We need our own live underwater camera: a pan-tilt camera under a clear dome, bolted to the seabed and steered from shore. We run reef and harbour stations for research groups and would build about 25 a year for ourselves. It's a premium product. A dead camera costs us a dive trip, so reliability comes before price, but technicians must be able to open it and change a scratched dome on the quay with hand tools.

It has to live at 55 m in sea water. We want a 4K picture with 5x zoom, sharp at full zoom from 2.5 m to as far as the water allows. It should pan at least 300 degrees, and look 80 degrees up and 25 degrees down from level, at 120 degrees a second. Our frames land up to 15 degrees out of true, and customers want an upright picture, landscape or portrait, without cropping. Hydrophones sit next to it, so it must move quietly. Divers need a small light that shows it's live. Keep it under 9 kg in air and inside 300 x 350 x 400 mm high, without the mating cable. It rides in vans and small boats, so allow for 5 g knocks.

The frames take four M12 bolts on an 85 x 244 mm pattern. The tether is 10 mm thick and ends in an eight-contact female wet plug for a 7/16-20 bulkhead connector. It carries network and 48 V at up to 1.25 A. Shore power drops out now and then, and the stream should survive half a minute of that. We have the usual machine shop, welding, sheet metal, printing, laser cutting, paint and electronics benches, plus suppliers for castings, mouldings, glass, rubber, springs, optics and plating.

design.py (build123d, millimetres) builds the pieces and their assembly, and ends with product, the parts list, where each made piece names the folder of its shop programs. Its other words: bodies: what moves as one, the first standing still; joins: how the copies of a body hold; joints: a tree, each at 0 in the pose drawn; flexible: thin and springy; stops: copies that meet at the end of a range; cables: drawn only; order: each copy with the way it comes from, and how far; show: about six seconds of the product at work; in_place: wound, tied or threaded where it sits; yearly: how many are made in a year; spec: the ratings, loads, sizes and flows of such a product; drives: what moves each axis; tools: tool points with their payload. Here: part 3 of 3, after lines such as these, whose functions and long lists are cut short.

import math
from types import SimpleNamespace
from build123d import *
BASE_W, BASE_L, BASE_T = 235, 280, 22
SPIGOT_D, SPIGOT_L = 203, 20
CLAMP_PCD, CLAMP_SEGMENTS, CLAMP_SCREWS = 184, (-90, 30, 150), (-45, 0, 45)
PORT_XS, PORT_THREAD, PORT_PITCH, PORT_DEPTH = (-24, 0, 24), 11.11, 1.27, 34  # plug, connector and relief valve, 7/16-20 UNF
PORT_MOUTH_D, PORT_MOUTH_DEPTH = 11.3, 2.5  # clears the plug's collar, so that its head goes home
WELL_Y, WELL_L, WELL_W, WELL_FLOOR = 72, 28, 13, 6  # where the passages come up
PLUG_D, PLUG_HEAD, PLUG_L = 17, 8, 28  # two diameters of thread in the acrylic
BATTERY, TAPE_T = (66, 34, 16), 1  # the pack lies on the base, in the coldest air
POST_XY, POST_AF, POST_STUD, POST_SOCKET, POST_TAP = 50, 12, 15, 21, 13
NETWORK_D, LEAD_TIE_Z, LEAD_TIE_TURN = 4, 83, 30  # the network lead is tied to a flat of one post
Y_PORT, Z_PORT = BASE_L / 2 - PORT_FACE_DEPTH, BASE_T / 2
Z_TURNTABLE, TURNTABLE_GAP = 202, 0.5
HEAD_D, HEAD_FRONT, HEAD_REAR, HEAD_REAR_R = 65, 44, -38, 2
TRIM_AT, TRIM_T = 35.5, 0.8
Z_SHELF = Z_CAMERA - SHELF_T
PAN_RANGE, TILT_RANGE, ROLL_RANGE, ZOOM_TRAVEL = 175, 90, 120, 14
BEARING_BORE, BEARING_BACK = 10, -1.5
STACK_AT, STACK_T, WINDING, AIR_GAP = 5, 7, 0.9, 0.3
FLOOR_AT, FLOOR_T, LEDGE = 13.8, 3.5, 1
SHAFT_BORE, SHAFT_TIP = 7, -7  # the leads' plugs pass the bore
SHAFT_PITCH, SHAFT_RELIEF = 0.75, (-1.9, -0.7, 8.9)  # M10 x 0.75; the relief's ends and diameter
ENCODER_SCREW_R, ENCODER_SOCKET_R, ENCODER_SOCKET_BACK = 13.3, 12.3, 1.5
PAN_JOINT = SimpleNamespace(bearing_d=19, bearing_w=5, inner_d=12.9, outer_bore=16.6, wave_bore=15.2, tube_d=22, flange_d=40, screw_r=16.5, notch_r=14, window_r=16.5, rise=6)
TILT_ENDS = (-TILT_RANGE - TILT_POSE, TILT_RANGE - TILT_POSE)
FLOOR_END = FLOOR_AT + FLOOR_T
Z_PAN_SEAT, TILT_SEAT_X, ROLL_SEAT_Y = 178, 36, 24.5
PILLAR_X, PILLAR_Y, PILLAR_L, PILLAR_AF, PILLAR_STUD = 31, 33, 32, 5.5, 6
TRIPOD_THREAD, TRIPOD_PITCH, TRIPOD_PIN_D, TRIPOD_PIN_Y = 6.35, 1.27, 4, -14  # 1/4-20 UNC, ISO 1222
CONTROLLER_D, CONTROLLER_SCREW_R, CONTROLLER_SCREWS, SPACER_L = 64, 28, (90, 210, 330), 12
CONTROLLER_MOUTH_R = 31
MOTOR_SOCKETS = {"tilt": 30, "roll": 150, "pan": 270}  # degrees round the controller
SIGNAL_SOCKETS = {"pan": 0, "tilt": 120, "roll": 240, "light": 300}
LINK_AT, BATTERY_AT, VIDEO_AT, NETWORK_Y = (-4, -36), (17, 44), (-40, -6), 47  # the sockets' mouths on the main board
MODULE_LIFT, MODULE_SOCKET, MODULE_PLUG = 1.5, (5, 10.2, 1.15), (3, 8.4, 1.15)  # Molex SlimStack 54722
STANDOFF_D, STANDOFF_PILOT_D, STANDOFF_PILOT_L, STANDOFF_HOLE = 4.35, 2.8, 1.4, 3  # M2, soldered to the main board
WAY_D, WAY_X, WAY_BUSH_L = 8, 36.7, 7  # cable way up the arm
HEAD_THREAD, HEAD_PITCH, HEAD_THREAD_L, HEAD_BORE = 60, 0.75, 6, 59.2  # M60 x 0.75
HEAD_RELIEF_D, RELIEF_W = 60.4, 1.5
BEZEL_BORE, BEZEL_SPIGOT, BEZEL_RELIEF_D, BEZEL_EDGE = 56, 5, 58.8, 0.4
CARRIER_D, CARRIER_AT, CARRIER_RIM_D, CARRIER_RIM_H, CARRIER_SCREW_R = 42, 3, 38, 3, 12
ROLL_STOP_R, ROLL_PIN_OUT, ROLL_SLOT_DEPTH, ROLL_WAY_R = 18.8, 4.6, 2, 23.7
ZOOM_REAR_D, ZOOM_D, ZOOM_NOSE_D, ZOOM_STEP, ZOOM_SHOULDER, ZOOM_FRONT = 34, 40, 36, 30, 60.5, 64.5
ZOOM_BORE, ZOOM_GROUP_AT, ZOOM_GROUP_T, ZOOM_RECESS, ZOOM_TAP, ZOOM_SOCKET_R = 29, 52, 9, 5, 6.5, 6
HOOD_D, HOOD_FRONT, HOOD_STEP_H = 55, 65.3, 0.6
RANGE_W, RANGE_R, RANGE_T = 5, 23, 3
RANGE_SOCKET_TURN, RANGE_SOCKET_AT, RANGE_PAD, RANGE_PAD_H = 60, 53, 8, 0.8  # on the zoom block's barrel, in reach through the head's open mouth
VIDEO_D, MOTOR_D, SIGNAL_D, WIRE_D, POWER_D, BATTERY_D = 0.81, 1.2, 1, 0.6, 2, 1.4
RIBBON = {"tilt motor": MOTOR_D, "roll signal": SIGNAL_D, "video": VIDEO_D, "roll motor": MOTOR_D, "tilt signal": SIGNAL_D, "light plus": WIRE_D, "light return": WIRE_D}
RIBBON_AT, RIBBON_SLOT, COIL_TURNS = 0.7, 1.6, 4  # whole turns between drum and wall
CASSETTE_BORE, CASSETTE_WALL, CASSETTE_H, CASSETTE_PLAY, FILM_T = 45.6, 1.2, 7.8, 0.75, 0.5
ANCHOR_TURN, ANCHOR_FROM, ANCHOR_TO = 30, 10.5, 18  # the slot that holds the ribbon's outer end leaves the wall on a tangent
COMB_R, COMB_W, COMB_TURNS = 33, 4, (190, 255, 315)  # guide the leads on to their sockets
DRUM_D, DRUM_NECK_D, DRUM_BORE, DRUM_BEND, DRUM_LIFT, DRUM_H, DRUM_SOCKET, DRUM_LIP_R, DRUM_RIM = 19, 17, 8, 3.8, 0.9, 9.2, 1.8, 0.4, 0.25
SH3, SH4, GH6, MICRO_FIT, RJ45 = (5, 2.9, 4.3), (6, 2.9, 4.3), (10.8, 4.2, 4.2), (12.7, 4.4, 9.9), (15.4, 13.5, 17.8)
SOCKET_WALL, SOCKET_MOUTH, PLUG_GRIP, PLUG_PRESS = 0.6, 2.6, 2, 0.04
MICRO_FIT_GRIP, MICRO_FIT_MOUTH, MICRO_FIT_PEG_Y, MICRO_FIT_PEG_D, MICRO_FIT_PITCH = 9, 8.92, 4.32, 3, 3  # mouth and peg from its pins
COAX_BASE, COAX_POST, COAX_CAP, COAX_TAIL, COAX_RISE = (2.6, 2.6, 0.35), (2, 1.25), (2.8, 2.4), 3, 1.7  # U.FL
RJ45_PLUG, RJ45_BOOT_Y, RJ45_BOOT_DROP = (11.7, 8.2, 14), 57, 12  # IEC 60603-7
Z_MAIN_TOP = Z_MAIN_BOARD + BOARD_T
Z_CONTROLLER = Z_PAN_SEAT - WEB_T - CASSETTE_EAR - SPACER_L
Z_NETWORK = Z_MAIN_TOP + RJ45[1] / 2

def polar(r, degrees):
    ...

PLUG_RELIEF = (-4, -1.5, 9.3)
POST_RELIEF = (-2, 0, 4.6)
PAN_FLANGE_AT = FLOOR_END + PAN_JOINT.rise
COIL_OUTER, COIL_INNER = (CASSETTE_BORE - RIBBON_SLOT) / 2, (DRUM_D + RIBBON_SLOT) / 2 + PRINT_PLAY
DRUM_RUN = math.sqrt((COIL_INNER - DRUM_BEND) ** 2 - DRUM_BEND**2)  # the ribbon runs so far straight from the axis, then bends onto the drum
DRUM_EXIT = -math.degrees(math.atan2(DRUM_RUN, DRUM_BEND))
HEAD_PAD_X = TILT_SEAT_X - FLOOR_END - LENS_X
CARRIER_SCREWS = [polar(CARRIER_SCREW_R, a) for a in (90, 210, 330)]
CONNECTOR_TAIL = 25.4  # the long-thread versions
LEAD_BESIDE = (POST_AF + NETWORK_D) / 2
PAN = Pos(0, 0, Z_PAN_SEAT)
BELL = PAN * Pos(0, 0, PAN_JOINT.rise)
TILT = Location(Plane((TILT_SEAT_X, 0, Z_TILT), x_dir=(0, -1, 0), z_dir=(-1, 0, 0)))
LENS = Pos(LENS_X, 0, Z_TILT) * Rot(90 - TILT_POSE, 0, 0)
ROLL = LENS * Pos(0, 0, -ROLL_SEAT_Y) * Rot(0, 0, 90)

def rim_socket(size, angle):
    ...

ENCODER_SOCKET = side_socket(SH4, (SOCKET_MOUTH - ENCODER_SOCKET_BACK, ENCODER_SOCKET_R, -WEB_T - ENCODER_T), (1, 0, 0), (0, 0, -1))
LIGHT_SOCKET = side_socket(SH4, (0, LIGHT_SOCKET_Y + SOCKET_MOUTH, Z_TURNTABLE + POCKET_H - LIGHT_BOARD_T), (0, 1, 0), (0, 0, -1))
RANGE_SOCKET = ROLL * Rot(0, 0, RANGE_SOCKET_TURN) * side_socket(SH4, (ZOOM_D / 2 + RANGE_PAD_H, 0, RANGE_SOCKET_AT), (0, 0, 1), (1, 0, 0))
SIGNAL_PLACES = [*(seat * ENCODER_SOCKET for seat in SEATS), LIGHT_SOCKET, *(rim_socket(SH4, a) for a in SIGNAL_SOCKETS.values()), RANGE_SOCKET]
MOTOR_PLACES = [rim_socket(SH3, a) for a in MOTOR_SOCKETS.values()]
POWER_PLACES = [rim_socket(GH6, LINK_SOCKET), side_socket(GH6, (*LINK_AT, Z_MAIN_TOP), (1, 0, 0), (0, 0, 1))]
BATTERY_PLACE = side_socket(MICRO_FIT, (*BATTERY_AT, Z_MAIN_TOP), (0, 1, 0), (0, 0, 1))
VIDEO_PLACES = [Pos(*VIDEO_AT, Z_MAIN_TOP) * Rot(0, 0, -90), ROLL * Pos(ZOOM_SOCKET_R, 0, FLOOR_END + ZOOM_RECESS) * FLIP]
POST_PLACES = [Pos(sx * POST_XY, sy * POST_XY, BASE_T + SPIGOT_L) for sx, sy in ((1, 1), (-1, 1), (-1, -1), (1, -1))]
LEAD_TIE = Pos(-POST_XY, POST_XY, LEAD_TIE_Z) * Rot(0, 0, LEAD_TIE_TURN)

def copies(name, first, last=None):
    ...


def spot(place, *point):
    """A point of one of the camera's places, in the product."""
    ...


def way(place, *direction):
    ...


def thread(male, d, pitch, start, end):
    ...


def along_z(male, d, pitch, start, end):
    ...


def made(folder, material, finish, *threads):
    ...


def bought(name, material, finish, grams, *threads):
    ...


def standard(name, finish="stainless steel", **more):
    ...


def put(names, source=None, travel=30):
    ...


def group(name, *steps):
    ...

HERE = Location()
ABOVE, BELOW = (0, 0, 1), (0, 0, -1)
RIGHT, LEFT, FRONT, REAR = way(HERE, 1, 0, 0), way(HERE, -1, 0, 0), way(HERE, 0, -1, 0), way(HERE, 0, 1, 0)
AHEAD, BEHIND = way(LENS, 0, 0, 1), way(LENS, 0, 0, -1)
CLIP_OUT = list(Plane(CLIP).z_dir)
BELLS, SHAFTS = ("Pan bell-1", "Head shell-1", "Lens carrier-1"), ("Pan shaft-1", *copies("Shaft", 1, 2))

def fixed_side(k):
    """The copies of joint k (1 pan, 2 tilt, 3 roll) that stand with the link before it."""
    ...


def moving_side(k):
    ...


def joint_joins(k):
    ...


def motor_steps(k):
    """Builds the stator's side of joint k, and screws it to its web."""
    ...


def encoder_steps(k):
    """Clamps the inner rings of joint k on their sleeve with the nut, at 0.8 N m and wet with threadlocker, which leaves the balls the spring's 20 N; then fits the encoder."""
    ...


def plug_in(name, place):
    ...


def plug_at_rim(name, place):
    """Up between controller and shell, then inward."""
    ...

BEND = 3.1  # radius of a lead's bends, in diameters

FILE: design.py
def lead(d, finish, *stations):
    """A cable through stations (body, point, corner): it rounds a corner between straight runs, and sweeps through the others; a direction may stand for corner."""
    points = [Vector(p) for _, p, _ in stations]
    runs = [(b - a).normalized() for a, b in zip(points, points[1:])]
    through = [(stations[0][0], points[0], runs[0])]
    for (body, _, corner), p, before, after in zip(stations[1:], points[1:], runs, runs[1:]):
        if isinstance(corner, list):
            through.append((body, p, Vector(corner)))
            continue
        reach = BEND * d * math.tan(math.radians(before.get_angle(after)) / 2) * corner
        through += [(body, p - before * reach, before), (body, p + after * reach, after)] if reach > 0.3 else [(body, p, (before + after).normalized())]
    through.append((stations[-1][0], points[-1], runs[-1]))
    return {"d": d, "finish": finish, "through": [[body, [round(v, 3) for v in p], [round(v, 3) for v in along]] for body, p, along in through]}


def on(body, place, *points):
    return [(body, spot(place, *p), True) for p in points]


def via(body, place, *points):
    return [(body, spot(place, *p), False) for p in points]


def coil(body, place, z, start, end):
    """A loose flat spiral from start to end, each a radius and an angle."""
    steps = math.ceil(abs(end[1] - start[1]) / 45)
    points = [(*polar(*(a + (b - a) * k / steps for a, b in zip(start, end))), z) for k in range(steps + 1)]
    return via(body, place, *points[:-2]) + on(body, place, *points[-2:])


def arc(body, place, start, end):
    """Round a place's origin from start to end, each a radius and an angle."""
    steps, side = math.ceil(abs(end[1] - start[1]) / 45), math.copysign(90, end[1] - start[1])
    stations = [[a + (b - a) * k / steps for a, b in zip(start, end)] for k in range(steps + 1)]
    return [(body, spot(place, *polar(r, a), 0), way(place, *polar(1, a + side), 0)) for r, a in stations]


def plug_end(body, place):
    return on(body, place, (0, 0, PLUG_GRIP))


def coax_end(body, place):
    return on(body, place, (COAX_TAIL, 0, COAX_RISE))


RIBBON_H = sum(RIBBON.values())
RIBBON_BEND, PEEL_L = 6, 10  # from the anchor into the combs' circle; a lead leaves the ribbon this far on a tangent before it drops to its socket
RIBBON_BEND_TURN = ANCHOR_TURN + math.degrees(math.acos((COIL_OUTER - RIBBON_BEND) / (COMB_R - RIBBON_BEND)))
IN_ARM = {"tilt motor": 2.5, "roll signal": 1.2, "video": 0, "roll motor": -1.2, "tilt signal": -2.5}
Z_OVER_CASSETTE = Z_CONTROLLER + CASSETTE_H + CASSETTE_WALL + 1
Z_CHANNEL = Z_TURNTABLE + 4.2
VIDEO_EXIT = (37, 180)  # where the coax passes the controller's rim
# In the hub the head's three leads lie in one coil: radius at which each enters, and its turns
HUB_COIL = {"roll motor": (12.6, 1), "video": (13.9, 1.25), "roll signal": (15.2, 1.5)}
HUB_COIL_Z, HUB_COIL_FROM, HUB_COIL_PITCH, IN_TILT_SHAFT = -9.4, 233, 4.6, 1.9
# Behind the roll plate the coax has a coil to itself
ROLL_COIL_Z, ROLL_COIL = -10.4, ((19.5, 315), (8, 855))
STATOR_LEAD = (0, -12.5, STACK_AT - WINDING)
BEHIND_PLATE = -8.5


def in_ribbon(name):
    """A lead's height in the cassette, and its place across the pan shaft's bore."""
    names = list(RIBBON)
    from_edge = sum(RIBBON[below] for below in names[:names.index(name)]) + RIBBON[name] / 2
    return Z_CONTROLLER + RIBBON_AT + from_edge, RIBBON_H / 2 - from_edge


def over_cassette(place, angle, d, z):
    """From a plug at the controller's rim, up and in over the cassette."""
    r = CONTROLLER_MOUTH_R + PLUG_GRIP + BEND * d + 0.5
    return plug_end("frame", place) + on("frame", HERE, (*polar(r, angle), place.position.Z), (*polar(r, angle), z), (*polar(CONTROLLER_SCREW_R, angle), z))


def through_cassette(name, r, angle):
    """From a place outside the combs into the ribbon: through combs, anchor, coil and drum, and up into the pan shaft."""
    (z, y), peel = in_ribbon(name), angle - math.degrees(math.acos(COMB_R / r))
    level, turn, rise = Pos(0, 0, z), RIBBON_BEND_TURN, DRUM_RUN + y
    return (on("frame", level * Rot(0, 0, peel), (COMB_R, PEEL_L, 0)) + arc("frame", level, (COMB_R, turn + (peel - turn) % 360), (COMB_R, turn))
            + arc("frame", level * Pos(*polar(COMB_R - RIBBON_BEND, turn)), (RIBBON_BEND, turn), (RIBBON_BEND, ANCHOR_TURN))[1:]
            + arc("frame", level, (COIL_OUTER, ANCHOR_TURN), (COIL_INNER, DRUM_EXIT - 360 * COIL_TURNS))[:-1]
            + arc("pan", level * Pos(DRUM_BEND, -DRUM_RUN), (DRUM_BEND, DRUM_EXIT), (DRUM_BEND, -180))
            + arc("pan", level * Pos(0, -DRUM_RUN, rise) * Location(Plane.YZ), (rise, -90), (rise, 0))[1:] + via("pan", PAN, (0, y, PAN_FLANGE_AT)))


def from_controller(name, place):
    """From a plug at the controller's rim to the pan shaft."""
    x, y, z = (place * Pos(0, 0, PLUG_GRIP + 2 * BEND * RIBBON[name])).position
    return plug_end("frame", place) + on("frame", HERE, (x, y, z)) + through_cassette(name, math.hypot(x, y), math.degrees(math.atan2(y, x)))


def to_arm(name):
    return on("pan", HERE, (0, in_ribbon(name)[1], Z_CHANNEL), (WAY_X, IN_ARM[name], Z_CHANNEL))


def through_tilt_shaft(name, beside):
    """Out of the arm, through the coil in the hub and the tilt shaft, and back along the barrel to the roll plate."""
    x, (r, turns) = -IN_ARM[name], HUB_COIL[name]
    inner, end = r - HUB_COIL_PITCH * turns, HUB_COIL_FROM - 360 * turns
    in_shaft = lambda turn, z: (*polar(IN_TILT_SHAFT, end - 170 + turn), z)
    return (on("pan", TILT, (x, -r - 1.5, TILT_SEAT_X - WAY_X), (x - 1, -r, HUB_COIL_Z + 0.5)) + coil("pan", TILT, HUB_COIL_Z, (r, HUB_COIL_FROM), (inner, end))
            + on("pan", TILT, (*polar(inner, end - 52), HUB_COIL_Z), in_shaft(0, HUB_COIL_Z), in_shaft(0, -3)) + via("pan", TILT, in_shaft(80, 3), in_shaft(170, 9))
            + on("tilt", LENS, (HEAD_PAD_X + FLOOR_T, beside, 0), (CARRIER_D / 2 + 1, beside, 0), (ROLL_WAY_R, beside, -14)))


def gimbal_lead(axis, kind):
    """A motor's or an encoder's lead, from the controller to the foot of the arm."""
    place = rim_socket(SH3, MOTOR_SOCKETS[axis]) if kind == "motor" else rim_socket(SH4, SIGNAL_SOCKETS[axis])
    return from_controller(f"{axis} {kind}", place) + to_arm(f"{axis} {kind}")


Z_BATTERY = BASE_T + SPIGOT_L + TAPE_T + BATTERY[2] / 2
BATTERY_LEAD_Y = BATTERY_AT[1] + MICRO_FIT_GRIP + 5
Z_LOOPS, LINK_LOOP_R = Z_MAIN_TOP + 7, 40  # the service loops lie over the main board's parts
RANGE_LEAD_D, RANGE_LEAD_Z = 0.8, ZOOM_SHOULDER - 2.5  # its slack lies round the barrel, behind the hood
network_boot, network_tie = spot(HERE, 0, RJ45_BOOT_Y, Z_NETWORK - RJ45_BOOT_DROP), list((LEAD_TIE * Pos(LEAD_BESIDE, 0)).position)

# Supply rails
#   48 V, 0.5 A steady, 0.85 A with all three motors at peak: passive shore injector of 48 V 1.25 A, bulkhead connector, network lead (spare pairs), main board J1, fuse F1.
#   13.2 V, 2.75 A at peak: converter U1 (5 A) on the main board; feeds the battery's charger (0.15 A) through fuse F3, and the 12 V rail through D4.
#   12 V (10 to 12.8), 2.6 A at peak: from D4, or from the battery through fuse F2, switch Q1 and D5. It feeds the processor module (0.5 A), the zoom block (0.17 A)
#     through fuse F5 (0.5 A, which still holds 0.25 A at 85 C), and by fuse F4 and the link lead the controller (1.93 A) with its drivers and, through a fuse of its own, the light.
#   3.3 V, 0.1 A: step-down converter U2 (2 A, 0.06 W lost) on the controller board; feeds its microcontroller and, through a fuse, the three encoders.
#   3.3 V, 0.02 A: the zoom block's own regulator; feeds the range sensor, by a four-wire lead and a socket on the barrel.
# The tether's plug has the sockets, so no live pin lies bare; it is mated with the injector off.
# Only shore power starts the camera. Q1 is on while the processor keeps pulsing it; the processor sees shore and pack, parks the head after a minute without shore, and lets go.
# A processor that hangs lets go within two seconds, so cutting the 48 V always stops the drives, and the pack is stored disconnected.
# Loads
#   Pan, tilt, roll motor (0.6 A at peak each): drivers U3, U4, U5 on the controller, each by its own three-wire lead.
#   Pan, tilt, roll encoder (14 bit): serial inputs of the controller, each by its own four-wire lead.
#   Light: a transistor on the controller, by a pair of wires.
#   Image sensor, inertial sensor, zoom and focus steppers, range sensor: processor module, by one micro-coax; it passes the inertial data on to the controller.
#   There is no brake, fan or stop button; the processor puts the drivers to sleep over the link lead.
# The leads come with their plugs, which pass the shafts and bushes one after another; only the network plug is crimped on in place.
# A lead turns with each shaft, and a coil takes the joint's travel by bending. At the pan joint that is the ribbon, set with silicone in drum, anchor and combs;
# at tilt and roll a lead is fast in the moving link's end of the shaft and at the outer end of its coil.
# A lead of several cores is drawn as one, and the ribbon's PTFE tape and the dabs of silicone are left out
cables = [
    lead(NETWORK_D, "blue rubber", *(("frame", p, True) for p in (
        (0, Y_PORT - CONNECTOR_TAIL, Z_PORT), (0, WELL_Y - 7, Z_PORT), (0, WELL_Y - 7, LEAD_TIE_Z - 33), (*network_tie[:2], LEAD_TIE_Z - 11), (*network_tie[:2], LEAD_TIE_Z + 11),
        (*network_boot[:2], LEAD_TIE_Z + 33), network_boot))),
    lead(POWER_D, "red rubber", *plug_end("frame", POWER_PLACES[0]), *on("frame", POWER_PLACES[0], (0, 0, 12)),
         *via("frame", HERE, *((*polar(LINK_LOOP_R, a), Z_LOOPS + z) for a, z in ((35, 3.5), (5, 0), (-25, 0)))), *on("frame", POWER_PLACES[1], (0, 0, 22)), *plug_end("frame", POWER_PLACES[1])),
    *(lead(BATTERY_D, finish, *on("frame", HERE, (BATTERY_AT[0] + x, BATTERY[1] / 2, Z_BATTERY), (BATTERY_AT[0] + x, BATTERY[1], Z_BATTERY), (BATTERY_AT[0] + x, BATTERY_LEAD_Y, Z_SHELF - 20),
                                  (BATTERY_AT[0] + x, BATTERY_LEAD_Y, BATTERY_PLACE.position.Z), (BATTERY_AT[0] + x, BATTERY_AT[1] + MICRO_FIT_GRIP, BATTERY_PLACE.position.Z)))
      for x, finish in ((-MICRO_FIT_PITCH, "black rubber"), (0, "red rubber"), (MICRO_FIT_PITCH, "orange rubber"))),
    lead(MOTOR_D, "black rubber", *over_cassette(MOTOR_PLACES[2], MOTOR_SOCKETS["pan"], MOTOR_D, Z_OVER_CASSETTE), *on("frame", HERE, (0, -PAN_JOINT.window_r, Z_OVER_CASSETTE)),
         *on("frame", BELL, (0, -PAN_JOINT.window_r, STATOR_LEAD[2]))),
    lead(SIGNAL_D, "grey rubber", *over_cassette(SIGNAL_PLACES[4], SIGNAL_SOCKETS["pan"], SIGNAL_D, SIGNAL_PLACES[0].position.Z), *on("frame", SIGNAL_PLACES[0], (0, 0, 14)),
         *plug_end("frame", SIGNAL_PLACES[0])),
    *(lead(WIRE_D, finish, *from_controller(name, SIGNAL_PLACES[7] * Pos(x, 0)), *on("pan", HERE, (x, in_ribbon(name)[1], LIGHT_SOCKET.position.Z)), *plug_end("pan", LIGHT_SOCKET * Pos(x, 0)))
      for name, x, finish in (("light plus", 0.5, "red rubber"), ("light return", -0.5, "black rubber"))),
    lead(MOTOR_D, "black rubber", *gimbal_lead("tilt", "motor"), *on("pan", TILT, (-2.5, -26, TILT_SEAT_X - WAY_X), (-1.6, -16, 0.8), (-1.2, *STATOR_LEAD[1:]))),
    lead(SIGNAL_D, "grey rubber", *gimbal_lead("tilt", "signal"),
         *on("pan", TILT, (2.5, -16.5, TILT_SEAT_X - WAY_X), (3, -11.5, -6.6), (10, -5, -7.3), (10, ENCODER_SOCKET_R, ENCODER_SOCKET.position.Z)), *plug_end("pan", SIGNAL_PLACES[1])),
    lead(MOTOR_D, "black rubber", *gimbal_lead("roll", "motor"), *through_tilt_shaft("roll motor", -1.5),
         *on("tilt", ROLL, (-1.5, -ROLL_WAY_R, BEHIND_PLATE), (-1.5, STATOR_LEAD[1], BEHIND_PLATE), (-1.5, *STATOR_LEAD[1:]))),
    lead(SIGNAL_D, "grey rubber", *gimbal_lead("roll", "signal"), *through_tilt_shaft("roll signal", 1.5),
         *on("tilt", ROLL, (1.5, -ROLL_WAY_R, BEHIND_PLATE), (10, -6, BEHIND_PLATE), (10, ENCODER_SOCKET_R, ENCODER_SOCKET.position.Z)), *plug_end("tilt", SIGNAL_PLACES[2])),
    lead(VIDEO_D, "black rubber", *coax_end("frame", VIDEO_PLACES[0]), *on("frame", VIDEO_PLACES[0], (12, 0, COAX_RISE)),
         *on("frame", HERE, (-28, -24, Z_LOOPS), (-16, -14, Z_LOOPS), (-16, 14, Z_LOOPS), (-32, 20, Z_LOOPS),
             (*polar(*VIDEO_EXIT), Z_LOOPS), (*polar(*VIDEO_EXIT), Z_CONTROLLER)),
         *through_cassette("video", *VIDEO_EXIT), *to_arm("video"), *through_tilt_shaft("video", 0), *on("tilt", ROLL, (0, -ROLL_WAY_R, ROLL_COIL_Z)), *coil("tilt", ROLL, ROLL_COIL_Z, *ROLL_COIL),
         *on("tilt", ROLL, (*polar(ROLL_COIL[1][0], ROLL_COIL[1][1] + 45), ROLL_COIL_Z), (0, 0, ROLL_COIL_Z)), *on("roll", ROLL, (0, 0, FLOOR_END + ZOOM_RECESS - COAX_RISE)), *coax_end("roll", VIDEO_PLACES[1])),
    lead(RANGE_LEAD_D, "orange rubber", *on("roll", ROLL, (-RANGE_R - 2, 0, HOOD_FRONT - RANGE_T), (-RANGE_R - 2, 0, RANGE_LEAD_Z)),
         *arc("roll", ROLL * Pos(0, 0, RANGE_LEAD_Z), (RANGE_R, 160), (RANGE_R - 1, RANGE_SOCKET_TURN + 20)),
         *on("roll", RANGE_SOCKET, (0, 0, RANGE_LEAD_Z - RANGE_SOCKET_AT)), *plug_end("roll", RANGE_SOCKET)),
]

ALU, BLACK, ANODISED = "aluminium 6061-T6", "#1b1b1d paint", "anodised aluminium"
PAN_KIT = "frameless brushless gimbal motor 4107, 12 V, 0.12 N m rated, 0.18 N m at 0.6 A"
SMALL_KIT = "frameless brushless gimbal motor 2807, 12 V, 0.05 N m rated, 0.08 N m at 0.6 A"
ZOOM_UNIT = ("4K zoom camera block, 1/1.5 inch sensor, 5x lens 22 to 110 mm with zoom and focus steppers, six-axis inertial sensor, 3.3 V output "
             "and GMSL2 serialiser, 12 V 2 W over its coax")
BEARING, PAN_BEARING = "ball bearing 6700-ZZ, 10 x 15 x 4", "ball bearing 6800-ZZ, 10 x 19 x 5"

product = {
    "name": "Underwater pan-tilt camera dome",
    "yearly": 25,
    "pieces": {
        "Base plate": made("base_plate", "acrylic", "clear",
                           *(thread(False, PORT_THREAD, PORT_PITCH, (x, Y_PORT - start, Z_PORT), (x, Y_PORT - PORT_DEPTH + 4, Z_PORT)) for x, start in zip(PORT_XS, (PORT_MOUTH_DEPTH, 0, 0))),
                           *(thread(False, 6, 1, p.position, p.position - Vector(0, 0, POST_SOCKET - 3)) for p in POST_PLACES)),
        "Tube": made("tube", "PVC", "#ecebe6 plastic"),
        "Top plate": made("top_plate", "acrylic", "clear"),
        "Seat pad": made("seat_pad", "rubber NBR", "black rubber"),  # 80 Shore A, self-adhesive
        "Clamp segment": made("clamp_segment", "acrylic", "clear"),
        "Globe shim": made("globe_shim", "PET", "clear"),  # self-adhesive film
        "Strap": made("strap", "acetal (POM)", "black plastic"),
        "Port plug": made("port_plug", "acetal (POM)", "black plastic", along_z(True, PORT_THREAD, PORT_PITCH, PLUG_RELIEF[0], -PLUG_L)),
        "Post": made("post", ALU, "aluminium", along_z(True, 6, 1, POST_RELIEF[0], -POST_STUD)),
        "Shelf": made("shelf", "aluminium 5052-H32", BLACK),  # black, so that it radiates the processor's heat
        "Camera foot": made("camera_foot", ALU, ANODISED),
        "Base shell": made("base_shell", "PA12", BLACK),
        "Deck": made("deck", ALU, "aluminium"),
        "Cassette": made("cassette", "PA12", "white plastic"),
        "Cassette floor": made("cassette_floor", "PET", "clear"),  # self-adhesive film
        "Lead drum": made("lead_drum", "PA12", "white plastic"),
        "Pan seat": made("pan_seat", ALU, "aluminium"),
        "Pan shaft": made("pan_shaft", "stainless steel 303", "stainless steel", along_z(True, BEARING_BORE, SHAFT_PITCH, SHAFT_RELIEF[0], SHAFT_TIP)),
        "Pan sleeve": made("pan_sleeve", "stainless steel 303", "stainless steel"),
        "Motor seat": made("motor_seat", ALU, "aluminium"),
        "Shaft": made("shaft", "stainless steel 303", "stainless steel", along_z(True, BEARING_BORE, SHAFT_PITCH, SHAFT_RELIEF[0], SHAFT_TIP)),
        "Bearing sleeve": made("bearing_sleeve", "stainless steel 303", "stainless steel"),
        "Bearing nut": made("bearing_nut", "brass C360", "brass", along_z(False, BEARING_BORE, SHAFT_PITCH, BEARING_BACK, SHAFT_TIP)),
        "Pan bell": made("pan_bell", ALU, ANODISED),
        "Yoke": made("yoke", ALU, BLACK),
        "Wire cover": made("wire_cover", "PA12", BLACK),
        "Light bezel": made("light_bezel", "PA12", "black plastic"),
        "Light guide": made("light_guide", "acrylic", "#a64dff plastic"),
        "Hub cap": made("hub_cap", "acetal (POM)", "#1b1b1d plastic"),
        "Head shell": made("head_shell", ALU, BLACK, along_z(False, HEAD_THREAD, HEAD_PITCH, TRIM_AT, TRIM_AT - HEAD_THREAD_L), along_z(False, HEAD_THREAD, HEAD_PITCH, HEAD_REAR, HEAD_REAR + HEAD_THREAD_L)),
        "Trim ring": made("trim_ring", ALU, "#a01820 paint"),
        "Bezel": made("bezel", ALU, BLACK, along_z(True, HEAD_THREAD, HEAD_PITCH, TRIM_AT - RELIEF_W, TRIM_AT - BEZEL_SPIGOT + 0.5)),
        "Rear cap": made("rear_cap", ALU, BLACK, along_z(True, HEAD_THREAD, HEAD_PITCH, 0.5, HEAD_THREAD_L - 1.6)),
        "Roll plate": made("roll_plate", ALU, "aluminium"),
        "Lens carrier": made("lens_carrier", ALU, BLACK),
        "Lens hood": made("lens_hood", "ABS", "#0c0c0e plastic"),
        "Main board": made("main_board", "FR4", "green plastic"),
        "Controller board": made("controller_board", "FR4", "blue plastic"),
        "Encoder board": made("encoder_board", "FR4", "black plastic"),
        "Light board": made("light_board", "FR4", "white plastic"),
        "Globe": bought("borosilicate glass globe 176 x 5 with a neck 142 across and 65 long, and a lapped flange 168", "glass", "clear", 1240),
        "Front glass": bought("coated plano-convex close-up lens of crown glass, 62.4 across, focal length 300", "glass", "clear", 19),
        "Bore O-ring": standard("ORING 196.4x3.53", "black rubber", material="rubber NBR"),
        "Globe O-ring": standard("ORING 151.99x3.53", "black rubber", material="rubber NBR"),
        "Port O-ring": standard("ORING 11x1.5", "black rubber", material="rubber NBR"),
        "Flange O-ring": standard("ORING 12.42x1.78", "black rubber", material="rubber NBR"),
        "Washer": standard("ISO7089 M5", material="stainless steel 316"),
        "Housing screw": standard("ISO7380 M5x20", material="stainless steel 316"),  # fitted dry: threadlocker crazes acrylic
        "Shelf screw": standard("ISO7380 M4x12"),
        "Tripod washer": standard("ISO7089 M6"),
        "Tripod pin": standard("ISO2338 4x8"),
        "Tripod screw": bought("button head screw 1/4-20 x 1/2", "stainless steel 316", "stainless steel", 4.6, along_z(True, TRIPOD_THREAD, TRIPOD_PITCH, 0, -12.7)),
        # The camera's own screws, and its bezel and rear cap, go in with weak threadlocker
        "Foot screw": standard("ISO10642 M3x16"),
        "Board screw": standard("ISO7380 M3x6"),
        "Seat screw": standard("ISO10642 M2x6"),
        "Shaft screw": standard("ISO10642 M2x6"),
        "Lens screw": standard("ISO10642 M2x8"),
        "Bell screw": standard("ISO4762 M2x6"),
        "Encoder screw": standard("ISO4762 M2x4"),
        "Module screw": standard("ISO4762 M2x4"),
        "Stop pin": bought("hardened dowel pin ISO 8734, 2 x 8", "bearing steel 100Cr6", "steel", 0.2),
        "Clocking pin": bought("hardened dowel pin ISO 8734, 2 x 8", "bearing steel 100Cr6", "steel", 0.2),
        "Insert": standard("INSERT M3x4", "brass"),
        "Pillar": bought("hexagon spacer M3 x 32, male and female", "brass C360", "brass", 7, along_z(True, 3, 0.5, 0, PILLAR_STUD), along_z(False, 3, 0.5, -PILLAR_L, 8 - PILLAR_L)),
        "Spacer": bought("hexagon spacer M3 x 12, male and female", "brass C360", "brass", 2.6, along_z(True, 3, 0.5, 0, PILLAR_STUD), along_z(False, 3, 0.5, -SPACER_L, 8 - SPACER_L)),
        "Standoff": bought("solder-on spacer M2 x 1.5, tinned", "steel", "steel", 0.2, along_z(False, 2, 0.4, -MODULE_LIFT, STANDOFF_PILOT_L)),
        "Pan bearing outer ring": bought(PAN_BEARING, "bearing steel 100Cr6", "steel", 3.6),
        "Pan bearing inner ring": bought(PAN_BEARING, "bearing steel 100Cr6", "steel", 1.8),
        "Pan wave spring": {**bought("wave spring washer 18.8 x 15.2 x 0.2, free height 2.5, 20 N at 1.2", "spring steel", "blackened steel", 0.15), "flexible": True},
        "Bearing outer ring": bought(BEARING, "bearing steel 100Cr6", "steel", 1.3),
        "Bearing inner ring": bought(BEARING, "bearing steel 100Cr6", "steel", 0.6),
        "Wave spring": {**bought("wave spring washer 14.8 x 12.2 x 0.2, free height 2, 20 N at 1.2", "spring steel", "blackened steel", 0.1), "flexible": True},
        "Pan stator": bought(PAN_KIT, "copper", "copper", 48),
        "Pan rotor": bought(PAN_KIT, "steel", "blackened steel", 22),
        "Stator": bought(SMALL_KIT, "copper", "copper", 18),
        "Rotor": bought(SMALL_KIT, "steel", "blackened steel", 12),
        "Encoder magnet": bought("ring magnet 16 x 12 x 3, magnetised across", "steel", "nickel", 2),
        "Zoom block": bought(ZOOM_UNIT, "PC", "#101012 plastic", 95, *(thread(False, 2, 0.4, (x, y, FLOOR_END), (x, y, FLOOR_END + ZOOM_TAP)) for x, y in CARRIER_SCREWS)),
        "Zoom group": bought(ZOOM_UNIT, "glass", "#0e1418 plastic", 15),
        "Range sensor": bought("time-of-flight range sensor with a 55 mm lead, 3.3 V 0.06 W", "PC", "#2a2a2e plastic", 0.2),
        "Processor module": bought("4K video processor module with GMSL2 deserialiser and Ethernet transformer, 12 V 6 W", "FR4", "green plastic", 9),
        "Module socket": bought("SlimStack board-to-board socket 30-way, 0.5 A a pin", "PA6", "black plastic", 0.1),
        "Thermal pad": bought("thermal pad 16 x 16 x 2", "silicone", "grey rubber", 1.3),
        "Battery": bought("lithium-ion pack 11.1 V 1 Ah with 0.15 A charger, protection and thermistor", "PVC", "blue plastic", 78),
        "Battery tape": bought("double-sided foam tape 60 x 28 x 1", "foam", "grey rubber", 0.8),
        "Drying bag": bought("silica gel bag 10 g", "fabric", "white plastic", 10),
        "Cable tie": {**bought("cable tie 2.5 x 140", "PA6", "white plastic", 0.4), "flexible": True},
        "Lead tie": {**bought("cable tie 2.5 x 100", "PA6", "white plastic", 0.3), "flexible": True},
        "Window bush": bought("neoprene sleeve 8 x 7, cut to 3", "rubber CR", "black rubber", 0.05),
        "Hub bush": bought("neoprene sleeve 8 x 7, cut to 3 and slit", "rubber CR", "black rubber", 0.03),
        "Arm bush": bought("neoprene sleeve 8 x 7, cut to 7", "rubber CR", "black rubber", 0.1),
        "Bulkhead connector": bought("wet-mate bulkhead connector MCBH8M, male, 8 pins, 7/16-20 x 1 inch, 300 V 5 A", "stainless steel 316", "black rubber", 44, along_z(True, PORT_THREAD, PORT_PITCH, 0, -CONNECTOR_TAIL)),
        "Relief valve": bought("subsea pressure relief valve, opens at 0.2 bar, 7/16-20 x 1 inch", "stainless steel 316", "stainless steel", 34, along_z(True, PORT_THREAD, PORT_PITCH, 0, -CONNECTOR_TAIL)),
        "Tether clip": bought("rubber-lined P-clip for 10 mm cable", "stainless steel 316", "stainless steel", 7),
        "Signal socket": bought("JST SH socket 4-way, 1 A", "PA6", "white plastic", 0.1),
        "Signal plug": bought("JST SH plug 4-way, 1 A", "PA6", "white plastic", 0.05),
        "Motor socket": bought("JST SH socket 3-way, 1 A", "PA6", "white plastic", 0.1),
        "Motor plug": bought("JST SH plug 3-way, 1 A", "PA6", "white plastic", 0.05),
        "Power socket": bought("JST GH socket 6-way, 1 A a pin", "PA6", "white plastic", 0.2),
        "Power plug": bought("JST GH plug 6-way, 1 A a pin", "PA6", "white plastic", 0.1),
        "Battery socket": bought("Micro-Fit 3.0 socket 3-way, 5 A", "PA6", "black plastic", 0.9),
        "Battery plug": bought("Micro-Fit 3.0 plug 3-way, 5 A", "PA6", "black plastic", 0.7),
        "Video socket": bought("U.FL coaxial socket, 6 GHz, 0.5 A", "brass C260", "brass", 0.02),
        "Video plug": bought("U.FL coaxial plug, 6 GHz, 0.5 A", "brass C260", "brass", 0.04),
        "Network socket": bought("RJ45 socket, 1.5 A", "PBT-GF30", "black plastic", 3),
        "Network plug": bought("RJ45 plug, right-angle, 1.5 A", "PC", "blue plastic", 4),
    },
    "bodies": {
        "frame": ["Base plate-1"],
        "pan": [*moving_side(1), *fixed_side(2), "Yoke-1", "Stop pin-1", "Wire cover-1", *copies("Light bezel", 1, 2), *copies("Light guide", 1, 2), "Light board-1", "Signal socket-4", "Signal plug-4",
                "Hub cap-1", "Lead drum-1", *copies("Shaft screw", 1, 4), *copies("Bell screw", 1, 4), *copies("Arm bush", 1, 2), "Hub bush-1"],
        "tilt": [*moving_side(2), *fixed_side(3), "Trim ring-1", "Bezel-1", "Front glass-1", "Rear cap-1", "Roll plate-1", "Clocking pin-1", *copies("Window bush", 2, 3)],
        "roll": [*moving_side(3), "Stop pin-2", "Zoom block-1", "Lens hood-1", "Range sensor-1", "Signal socket-9", "Signal plug-9", "Video socket-2", "Video plug-2", *copies("Lens screw", 1, 3)],
        "zoom": ["Zoom group-1"],
    },

    "joins": [
        *joint_joins(1), *joint_joins(2), *joint_joins(3),
        *([shaft, link, "press"] for shaft, link in zip(SHAFTS[1:], BELLS[1:])),  # into a reamed bore, wet with retaining compound
        ["Lead drum-1", "Bearing nut-1", "glue"], ["Cassette floor-1", "Controller board-1", "glue"],
        # Connector and valve go home at 1.2 N m, which leaves 5 and 7 MPa under their flanges. Their threads are bedded in neutral-cure silicone, which does not craze
        # acrylic and keeps the plug's locking sleeve from turning them
        *([name, "Base plate-1", "glue"] for name in ("Bulkhead connector-1", "Relief valve-1")),
        ["Tripod pin-1", "Shelf-1", "press"], ["Stop pin-1", "Yoke-1", "glue"], ["Stop pin-2", "Lens carrier-1", "glue"], ["Clocking pin-1", "Head shell-1", "glue"],
        *([name, "Base shell-1", "press"] for name in copies("Insert", 1, 4)),  # knurled, and melted into the boss
        *([f"Cable tie-{k}", f"Drying bag-{k}", "tie"] for k in (1, 2)), ["Lead tie-1", "Post-2", "tie"],
        *([f"Window bush-{k}", web, "glue"] for k, web in enumerate(("Deck-1", "Roll plate-1", "Roll plate-1"), 1)), *([name, "Yoke-1", "glue"] for name in (*copies("Arm bush", 1, 2), "Hub bush-1")),
        *([f"Bore O-ring-{k}", plate, "press"] for k, plate in enumerate(2 * ["Base plate-1"] + 2 * ["Top plate-1"], 1)),  # stretched into their grooves
        *([f"Globe shim-{k}", f"Clamp segment-{k}", "glue"] for k in (1, 2, 3)), ["Seat pad-1", "Top plate-1", "glue"],
        ["Hub cap-1", "Yoke-1", "snap"],
        *([f"Light bezel-{k}", "Yoke-1", "glue"] for k in (1, 2)), *([f"Light guide-{k}", f"Light bezel-{k}", "glue"] for k in (1, 2)), ["Front glass-1", "Bezel-1", "glue"], ["Range sensor-1", "Lens hood-1", "glue"],
        ["Wire cover-1", "Yoke-1", "glue"], ["Light board-1", "Yoke-1", "glue"], ["Lens hood-1", "Zoom block-1", "glue"],  # on transfer tape, which lets go for service
        ["Thermal pad-1", "Camera foot-1", "glue"],  # by its own tack
        ["Battery tape-1", "Base plate-1", "glue"], ["Battery-1", "Battery tape-1", "glue"],
        ["Signal socket-4", "Light board-1", "solder"], ["Video socket-2", "Zoom block-1", "solder"], ["Signal socket-9", "Zoom block-1", "solder"],
        *([name, "Controller board-1", "solder"] for name in (*copies("Signal socket", 5, 8), *copies("Motor socket", 1, 3), "Power socket-1")),
        *([name, "Main board-1", "solder"] for name in ("Module socket-1", *copies("Standoff", 1, 4), "Power socket-2", "Battery socket-1", "Video socket-1", "Network socket-1")),
        ["Processor module-1", "Module socket-1", "press"],
        # The small plugs hold by friction; the latches of the power and network plugs, and the hook on the battery plug's, are left out
        *([f"{kind} plug-{k}", f"{kind} socket-{k}", "press"] for kind, count in (("Signal", 9), ("Motor", 3), ("Power", 2), ("Battery", 1), ("Video", 2), ("Network", 1)) for k in range(1, count + 1)),
    ],
    "joints": [
        {"name": "pan", "type": "hinge", "on": "frame", "moves": "pan", "at": spot(BELL, 0, 0, STACK_AT), "axis": list(ABOVE), "range": [-PAN_RANGE, PAN_RANGE]},
        {"name": "tilt", "type": "hinge", "on": "pan", "moves": "tilt", "at": spot(TILT, 0, 0, STACK_AT), "axis": LEFT, "range": list(TILT_ENDS)},
        {"name": "roll", "type": "hinge", "on": "tilt", "moves": "roll", "at": spot(ROLL, 0, 0, STACK_AT), "axis": AHEAD, "range": [-ROLL_RANGE, ROLL_RANGE]},
        {"name": "zoom", "type": "slide", "on": "roll", "moves": "zoom", "at": spot(ROLL, 0, 0, ZOOM_GROUP_AT), "axis": BEHIND, "range": [0, ZOOM_TRAVEL]},
    ],
    "stops": [{"joint": joint, "at": at, "between": pair} for joint, ends, pair in (
        ("pan", (-PAN_RANGE, PAN_RANGE), ["Stop pin-1", "Base shell-1"]), ("tilt", TILT_ENDS, ["Head shell-1", "Yoke-1"]),
        ("roll", (-ROLL_RANGE, ROLL_RANGE), ["Stop pin-2", "Roll plate-1"]), ("zoom", (0, ZOOM_TRAVEL), ["Zoom group-1", "Zoom block-1"])) for at in ends],
    "drives": [
        {"joint": "pan", "by": ["Pan stator-1", "Pan rotor-1"], "rated": 0.12, "peak": 0.18, "speed": 120},
        {"joint": "tilt", "by": ["Stator-1", "Rotor-1"], "rated": 0.05, "peak": 0.08, "speed": 120},
        {"joint": "roll", "by": ["Stator-2", "Rotor-2"], "rated": 0.05, "peak": 0.08, "speed": 120},
        {"joint": "zoom", "by": ["Zoom block-1", "Zoom group-1"], "rated": 1, "peak": 2, "speed": 7},
    ],
    "tools": [{"on": "Zoom block-1", "at": spot(ROLL, 0, 0, ZOOM_FRONT), "payload_kg": 0}],  # it carries nothing but its lens
    "cables": cables,
    "order": [
        put("Base plate-1"),
        *(step for k, name in enumerate(("Bulkhead connector-1", "Relief valve-1"), 1) for step in (
            group(f"port {k}", put(name), put(f"Flange O-ring-{k}", (0, -1, 0))), put(f"@port {k}", (0, 1, 0), 40))),
        *(put(name, CLIP_OUT) for name in ("Tether clip-1", "Washer-18", "Housing screw-18")),
        put(copies("Bore O-ring", 1, 2), ABOVE),
        put(copies("Post", 1, 4), ABOVE),
        put("Battery tape-1", ABOVE),
        put("Battery-1", ABOVE),
        group("camera",
              put("Base shell-1"),
              put(copies("Insert", 1, 4), BELOW, 60),
              group("deck", put("Deck-1"), put("Window bush-1", BELOW), *motor_steps(1)),
              put("@deck", BELOW, 70),
              put(copies("Pillar", 1, 4), BELOW, 60),
              group("gimbal",
                    put("Yoke-1"),
                    put("Stop pin-1", BELOW),
                    put("Arm bush-2", BELOW, 112),
                    put("Arm bush-1", BELOW),
                    put("Hub bush-1", RIGHT),
                    group("light board", put("Light board-1"), put("Signal socket-4", BELOW), plug_in("Signal plug-4", LIGHT_SOCKET)),
                    put("@light board", BELOW),
                    group("light", put("Light bezel-1"), put("Light guide-1", FRONT)),
                    put("@light", FRONT),
                    group("rear light", put("Light bezel-2"), put("Light guide-2", REAR)),
                    put("@rear light", REAR),
                    *motor_steps(2),
                    group("head",
                          put("Head shell-1"),
                          put("Shaft-1", RIGHT),
                          put("Rotor-1", RIGHT),
                          put("Clocking pin-1", BEHIND),
                          group("roll unit",
                                put("Roll plate-1"),
                                put(copies("Window bush", 2, 3), BEHIND),
                                *motor_steps(3),
                                group("lens", put("Lens carrier-1"), put("Shaft-2", BEHIND), put("Rotor-2", BEHIND), put("Stop pin-2", BEHIND),
                                      group("zoom", put(["Zoom block-1", "Zoom group-1"]), put("Video socket-2", BEHIND), put("Video plug-2", BEHIND), put("Signal socket-9", AHEAD)),
                                      put("@zoom", AHEAD), put(copies("Lens screw", 1, 3), BEHIND)),
                                put("@lens", AHEAD),
                                *encoder_steps(3)),
                          put("@roll unit", BEHIND, 90),
                          put("Rear cap-1", BEHIND),  # after the head's three leads have gone out through the tilt shaft
                          group("hood", put("Lens hood-1"), put("Range sensor-1", AHEAD)),
                          plug_in("Signal plug-9", RANGE_SOCKET),  # with the hood held beside the head; a turn of the hood then lays the slack round the barrel
                          put("@hood", AHEAD),
                          group("bezel", put("Bezel-1"), put("Front glass-1", AHEAD), put("Trim ring-1", BEHIND)),
                          put("@bezel", AHEAD)),
                    put("@head", LEFT, 40),
                    *encoder_steps(2),
                    # The leads are coiled in the open hub, laid down the open duct and channel, and passed through the loose bell; only then are these shut
                    put("Hub cap-1", RIGHT),
                    {"put": ["Wire cover-1"], "path": [way(HERE, -3, 0, 0), way(HERE, 0, -50, 0)]},
                    group("bell", put("Pan bell-1"), put("Pan shaft-1", ABOVE, 40), put(copies("Shaft screw", 1, 4), BELOW), put("Pan rotor-1", BELOW)),
                    put("@bell", BELOW),
                    put(copies("Bell screw", 1, 4), BELOW)),
              put("@gimbal", ABOVE, 40),
              *encoder_steps(1),
              # The base now stands on its head. The leads pass drum and cassette, are taped into their ribbon, and are wound in the open cassette with the pan joint at its middle
              put("Lead drum-1", BELOW, 60),
              put("Cassette-1", BELOW, 60),
              put(copies("Spacer", 1, 3), BELOW, 60),
              group("controller",
                    put("Controller board-1"),
                    put([*copies("Signal socket", 5, 8), *copies("Motor socket", 1, 3), "Power socket-1"], BELOW),
                    put("Cassette floor-1", ABOVE),
                    plug_in("Power plug-1", POWER_PLACES[0])),
              put("@controller", BELOW, 50),
              put(copies("Board screw", 1, 3), BELOW, 50),
              *(plug_at_rim(f"Signal plug-{k}", SIGNAL_PLACES[k - 1]) for k in range(5, 9)),
              *(plug_at_rim(f"Motor plug-{k}", MOTOR_PLACES[k - 1]) for k in range(1, 4)),
              # The main board is plugged outside the shell, on the service loops of link and coax
              group("main board",
                    put("Main board-1"),
                    put(["Module socket-1", *copies("Standoff", 1, 4)], BELOW),
                    put(["Power socket-2", "Battery socket-1", "Video socket-1", "Network socket-1"], ABOVE),
                    put("Processor module-1", BELOW),
                    put(copies("Module screw", 1, 4), BELOW),
                    plug_in("Power plug-2", POWER_PLACES[1]),
                    plug_in("Video plug-1", VIDEO_PLACES[0])),
              put("@main board", BELOW, 40),
              group("foot", put("Camera foot-1"), put("Thermal pad-1", ABOVE)),
              put("@foot", BELOW),
              put(copies("Foot screw", 1, 4), BELOW)),
        group("shelf",
              put("Shelf-1"),
              put("Tripod pin-1", ABOVE),
              put("@camera", ABOVE),
              put("Tripod washer-1", BELOW),
              put("Tripod screw-1", BELOW),
              put(copies("Drying bag", 1, 2), BELOW),
              {"put": copies("Cable tie", 1, 2), "in_place": "tied"}),
        put("@shelf", ABOVE),
        put(copies("Shelf screw", 1, 4), ABOVE),
        put(["Network plug-1", "Battery plug-1"], REAR),
        {"put": ["Lead tie-1"], "in_place": "tied"},
        put("Tube-1", ABOVE, 352),
        group("dome",
              put("Top plate-1"),
              put(copies("Bore O-ring", 3, 4), BELOW),
              put(["Seat pad-1", "Globe O-ring-1"], ABOVE),
              put("Globe-1", ABOVE),
              *(step for k, a in enumerate(CLAMP_SEGMENTS, 1) for step in (
                  group(f"clamp {k}", put(f"Clamp segment-{k}"), put(f"Globe shim-{k}", BELOW)), {"put": [f"@clamp {k}"], "path": [[0, 0, 1], [*polar(80, a), 0]]})),
              *({"put": copies(name, 3 * k + 1, 3 * k + 3), "path": [[0, 0, 25], [*polar(60, a), 0]]} for k, a in enumerate(CLAMP_SEGMENTS) for name in ("Washer", "Housing screw"))),
        put("@dome", ABOVE, 232),
        *(step for k, side in ((1, (1, 0, 0)), (2, (-1, 0, 0))) for step in (
            put(f"Strap-{k}", side), put(copies("Washer", 6 + 4 * k, 9 + 4 * k), side), put(copies("Housing screw", 6 + 4 * k, 9 + 4 * k), side))),
        put("Port O-ring-1", (0, 1, 0)),
        put("Port plug-1", (0, 1, 0), 40),  # last: its port lets the air out while the spigots go in
    ],
    "show": [
        {"light": True, "move": {"pan": -90, "tilt": 20}, "seconds": 1},
        {"move": {"pan": 90, "tilt": -25}, "seconds": 1.8},
        {"move": {"pan": 10, "tilt": 60, "zoom": ZOOM_TRAVEL / 2}, "seconds": 1},
        {"move": {"tilt": 10, "roll": 90, "zoom": ZOOM_TRAVEL}, "seconds": 1},
        {"move": {"pan": 0, "tilt": 0, "roll": 0, "zoom": 0}, "seconds": 2},
    ],
    "spec": {
        "grams": 8000,
        "size": [248.5, None, 392],
        "volts": 48, "watts": 25.5, "ip": 68,  # watts: steady, with all three motors at their rated torque
        "loads": [{"on": "Globe-1", "newtons": 10900, "way": list(BELOW)}],  # 55 m of water on the seal's circle, as one force
    },
}
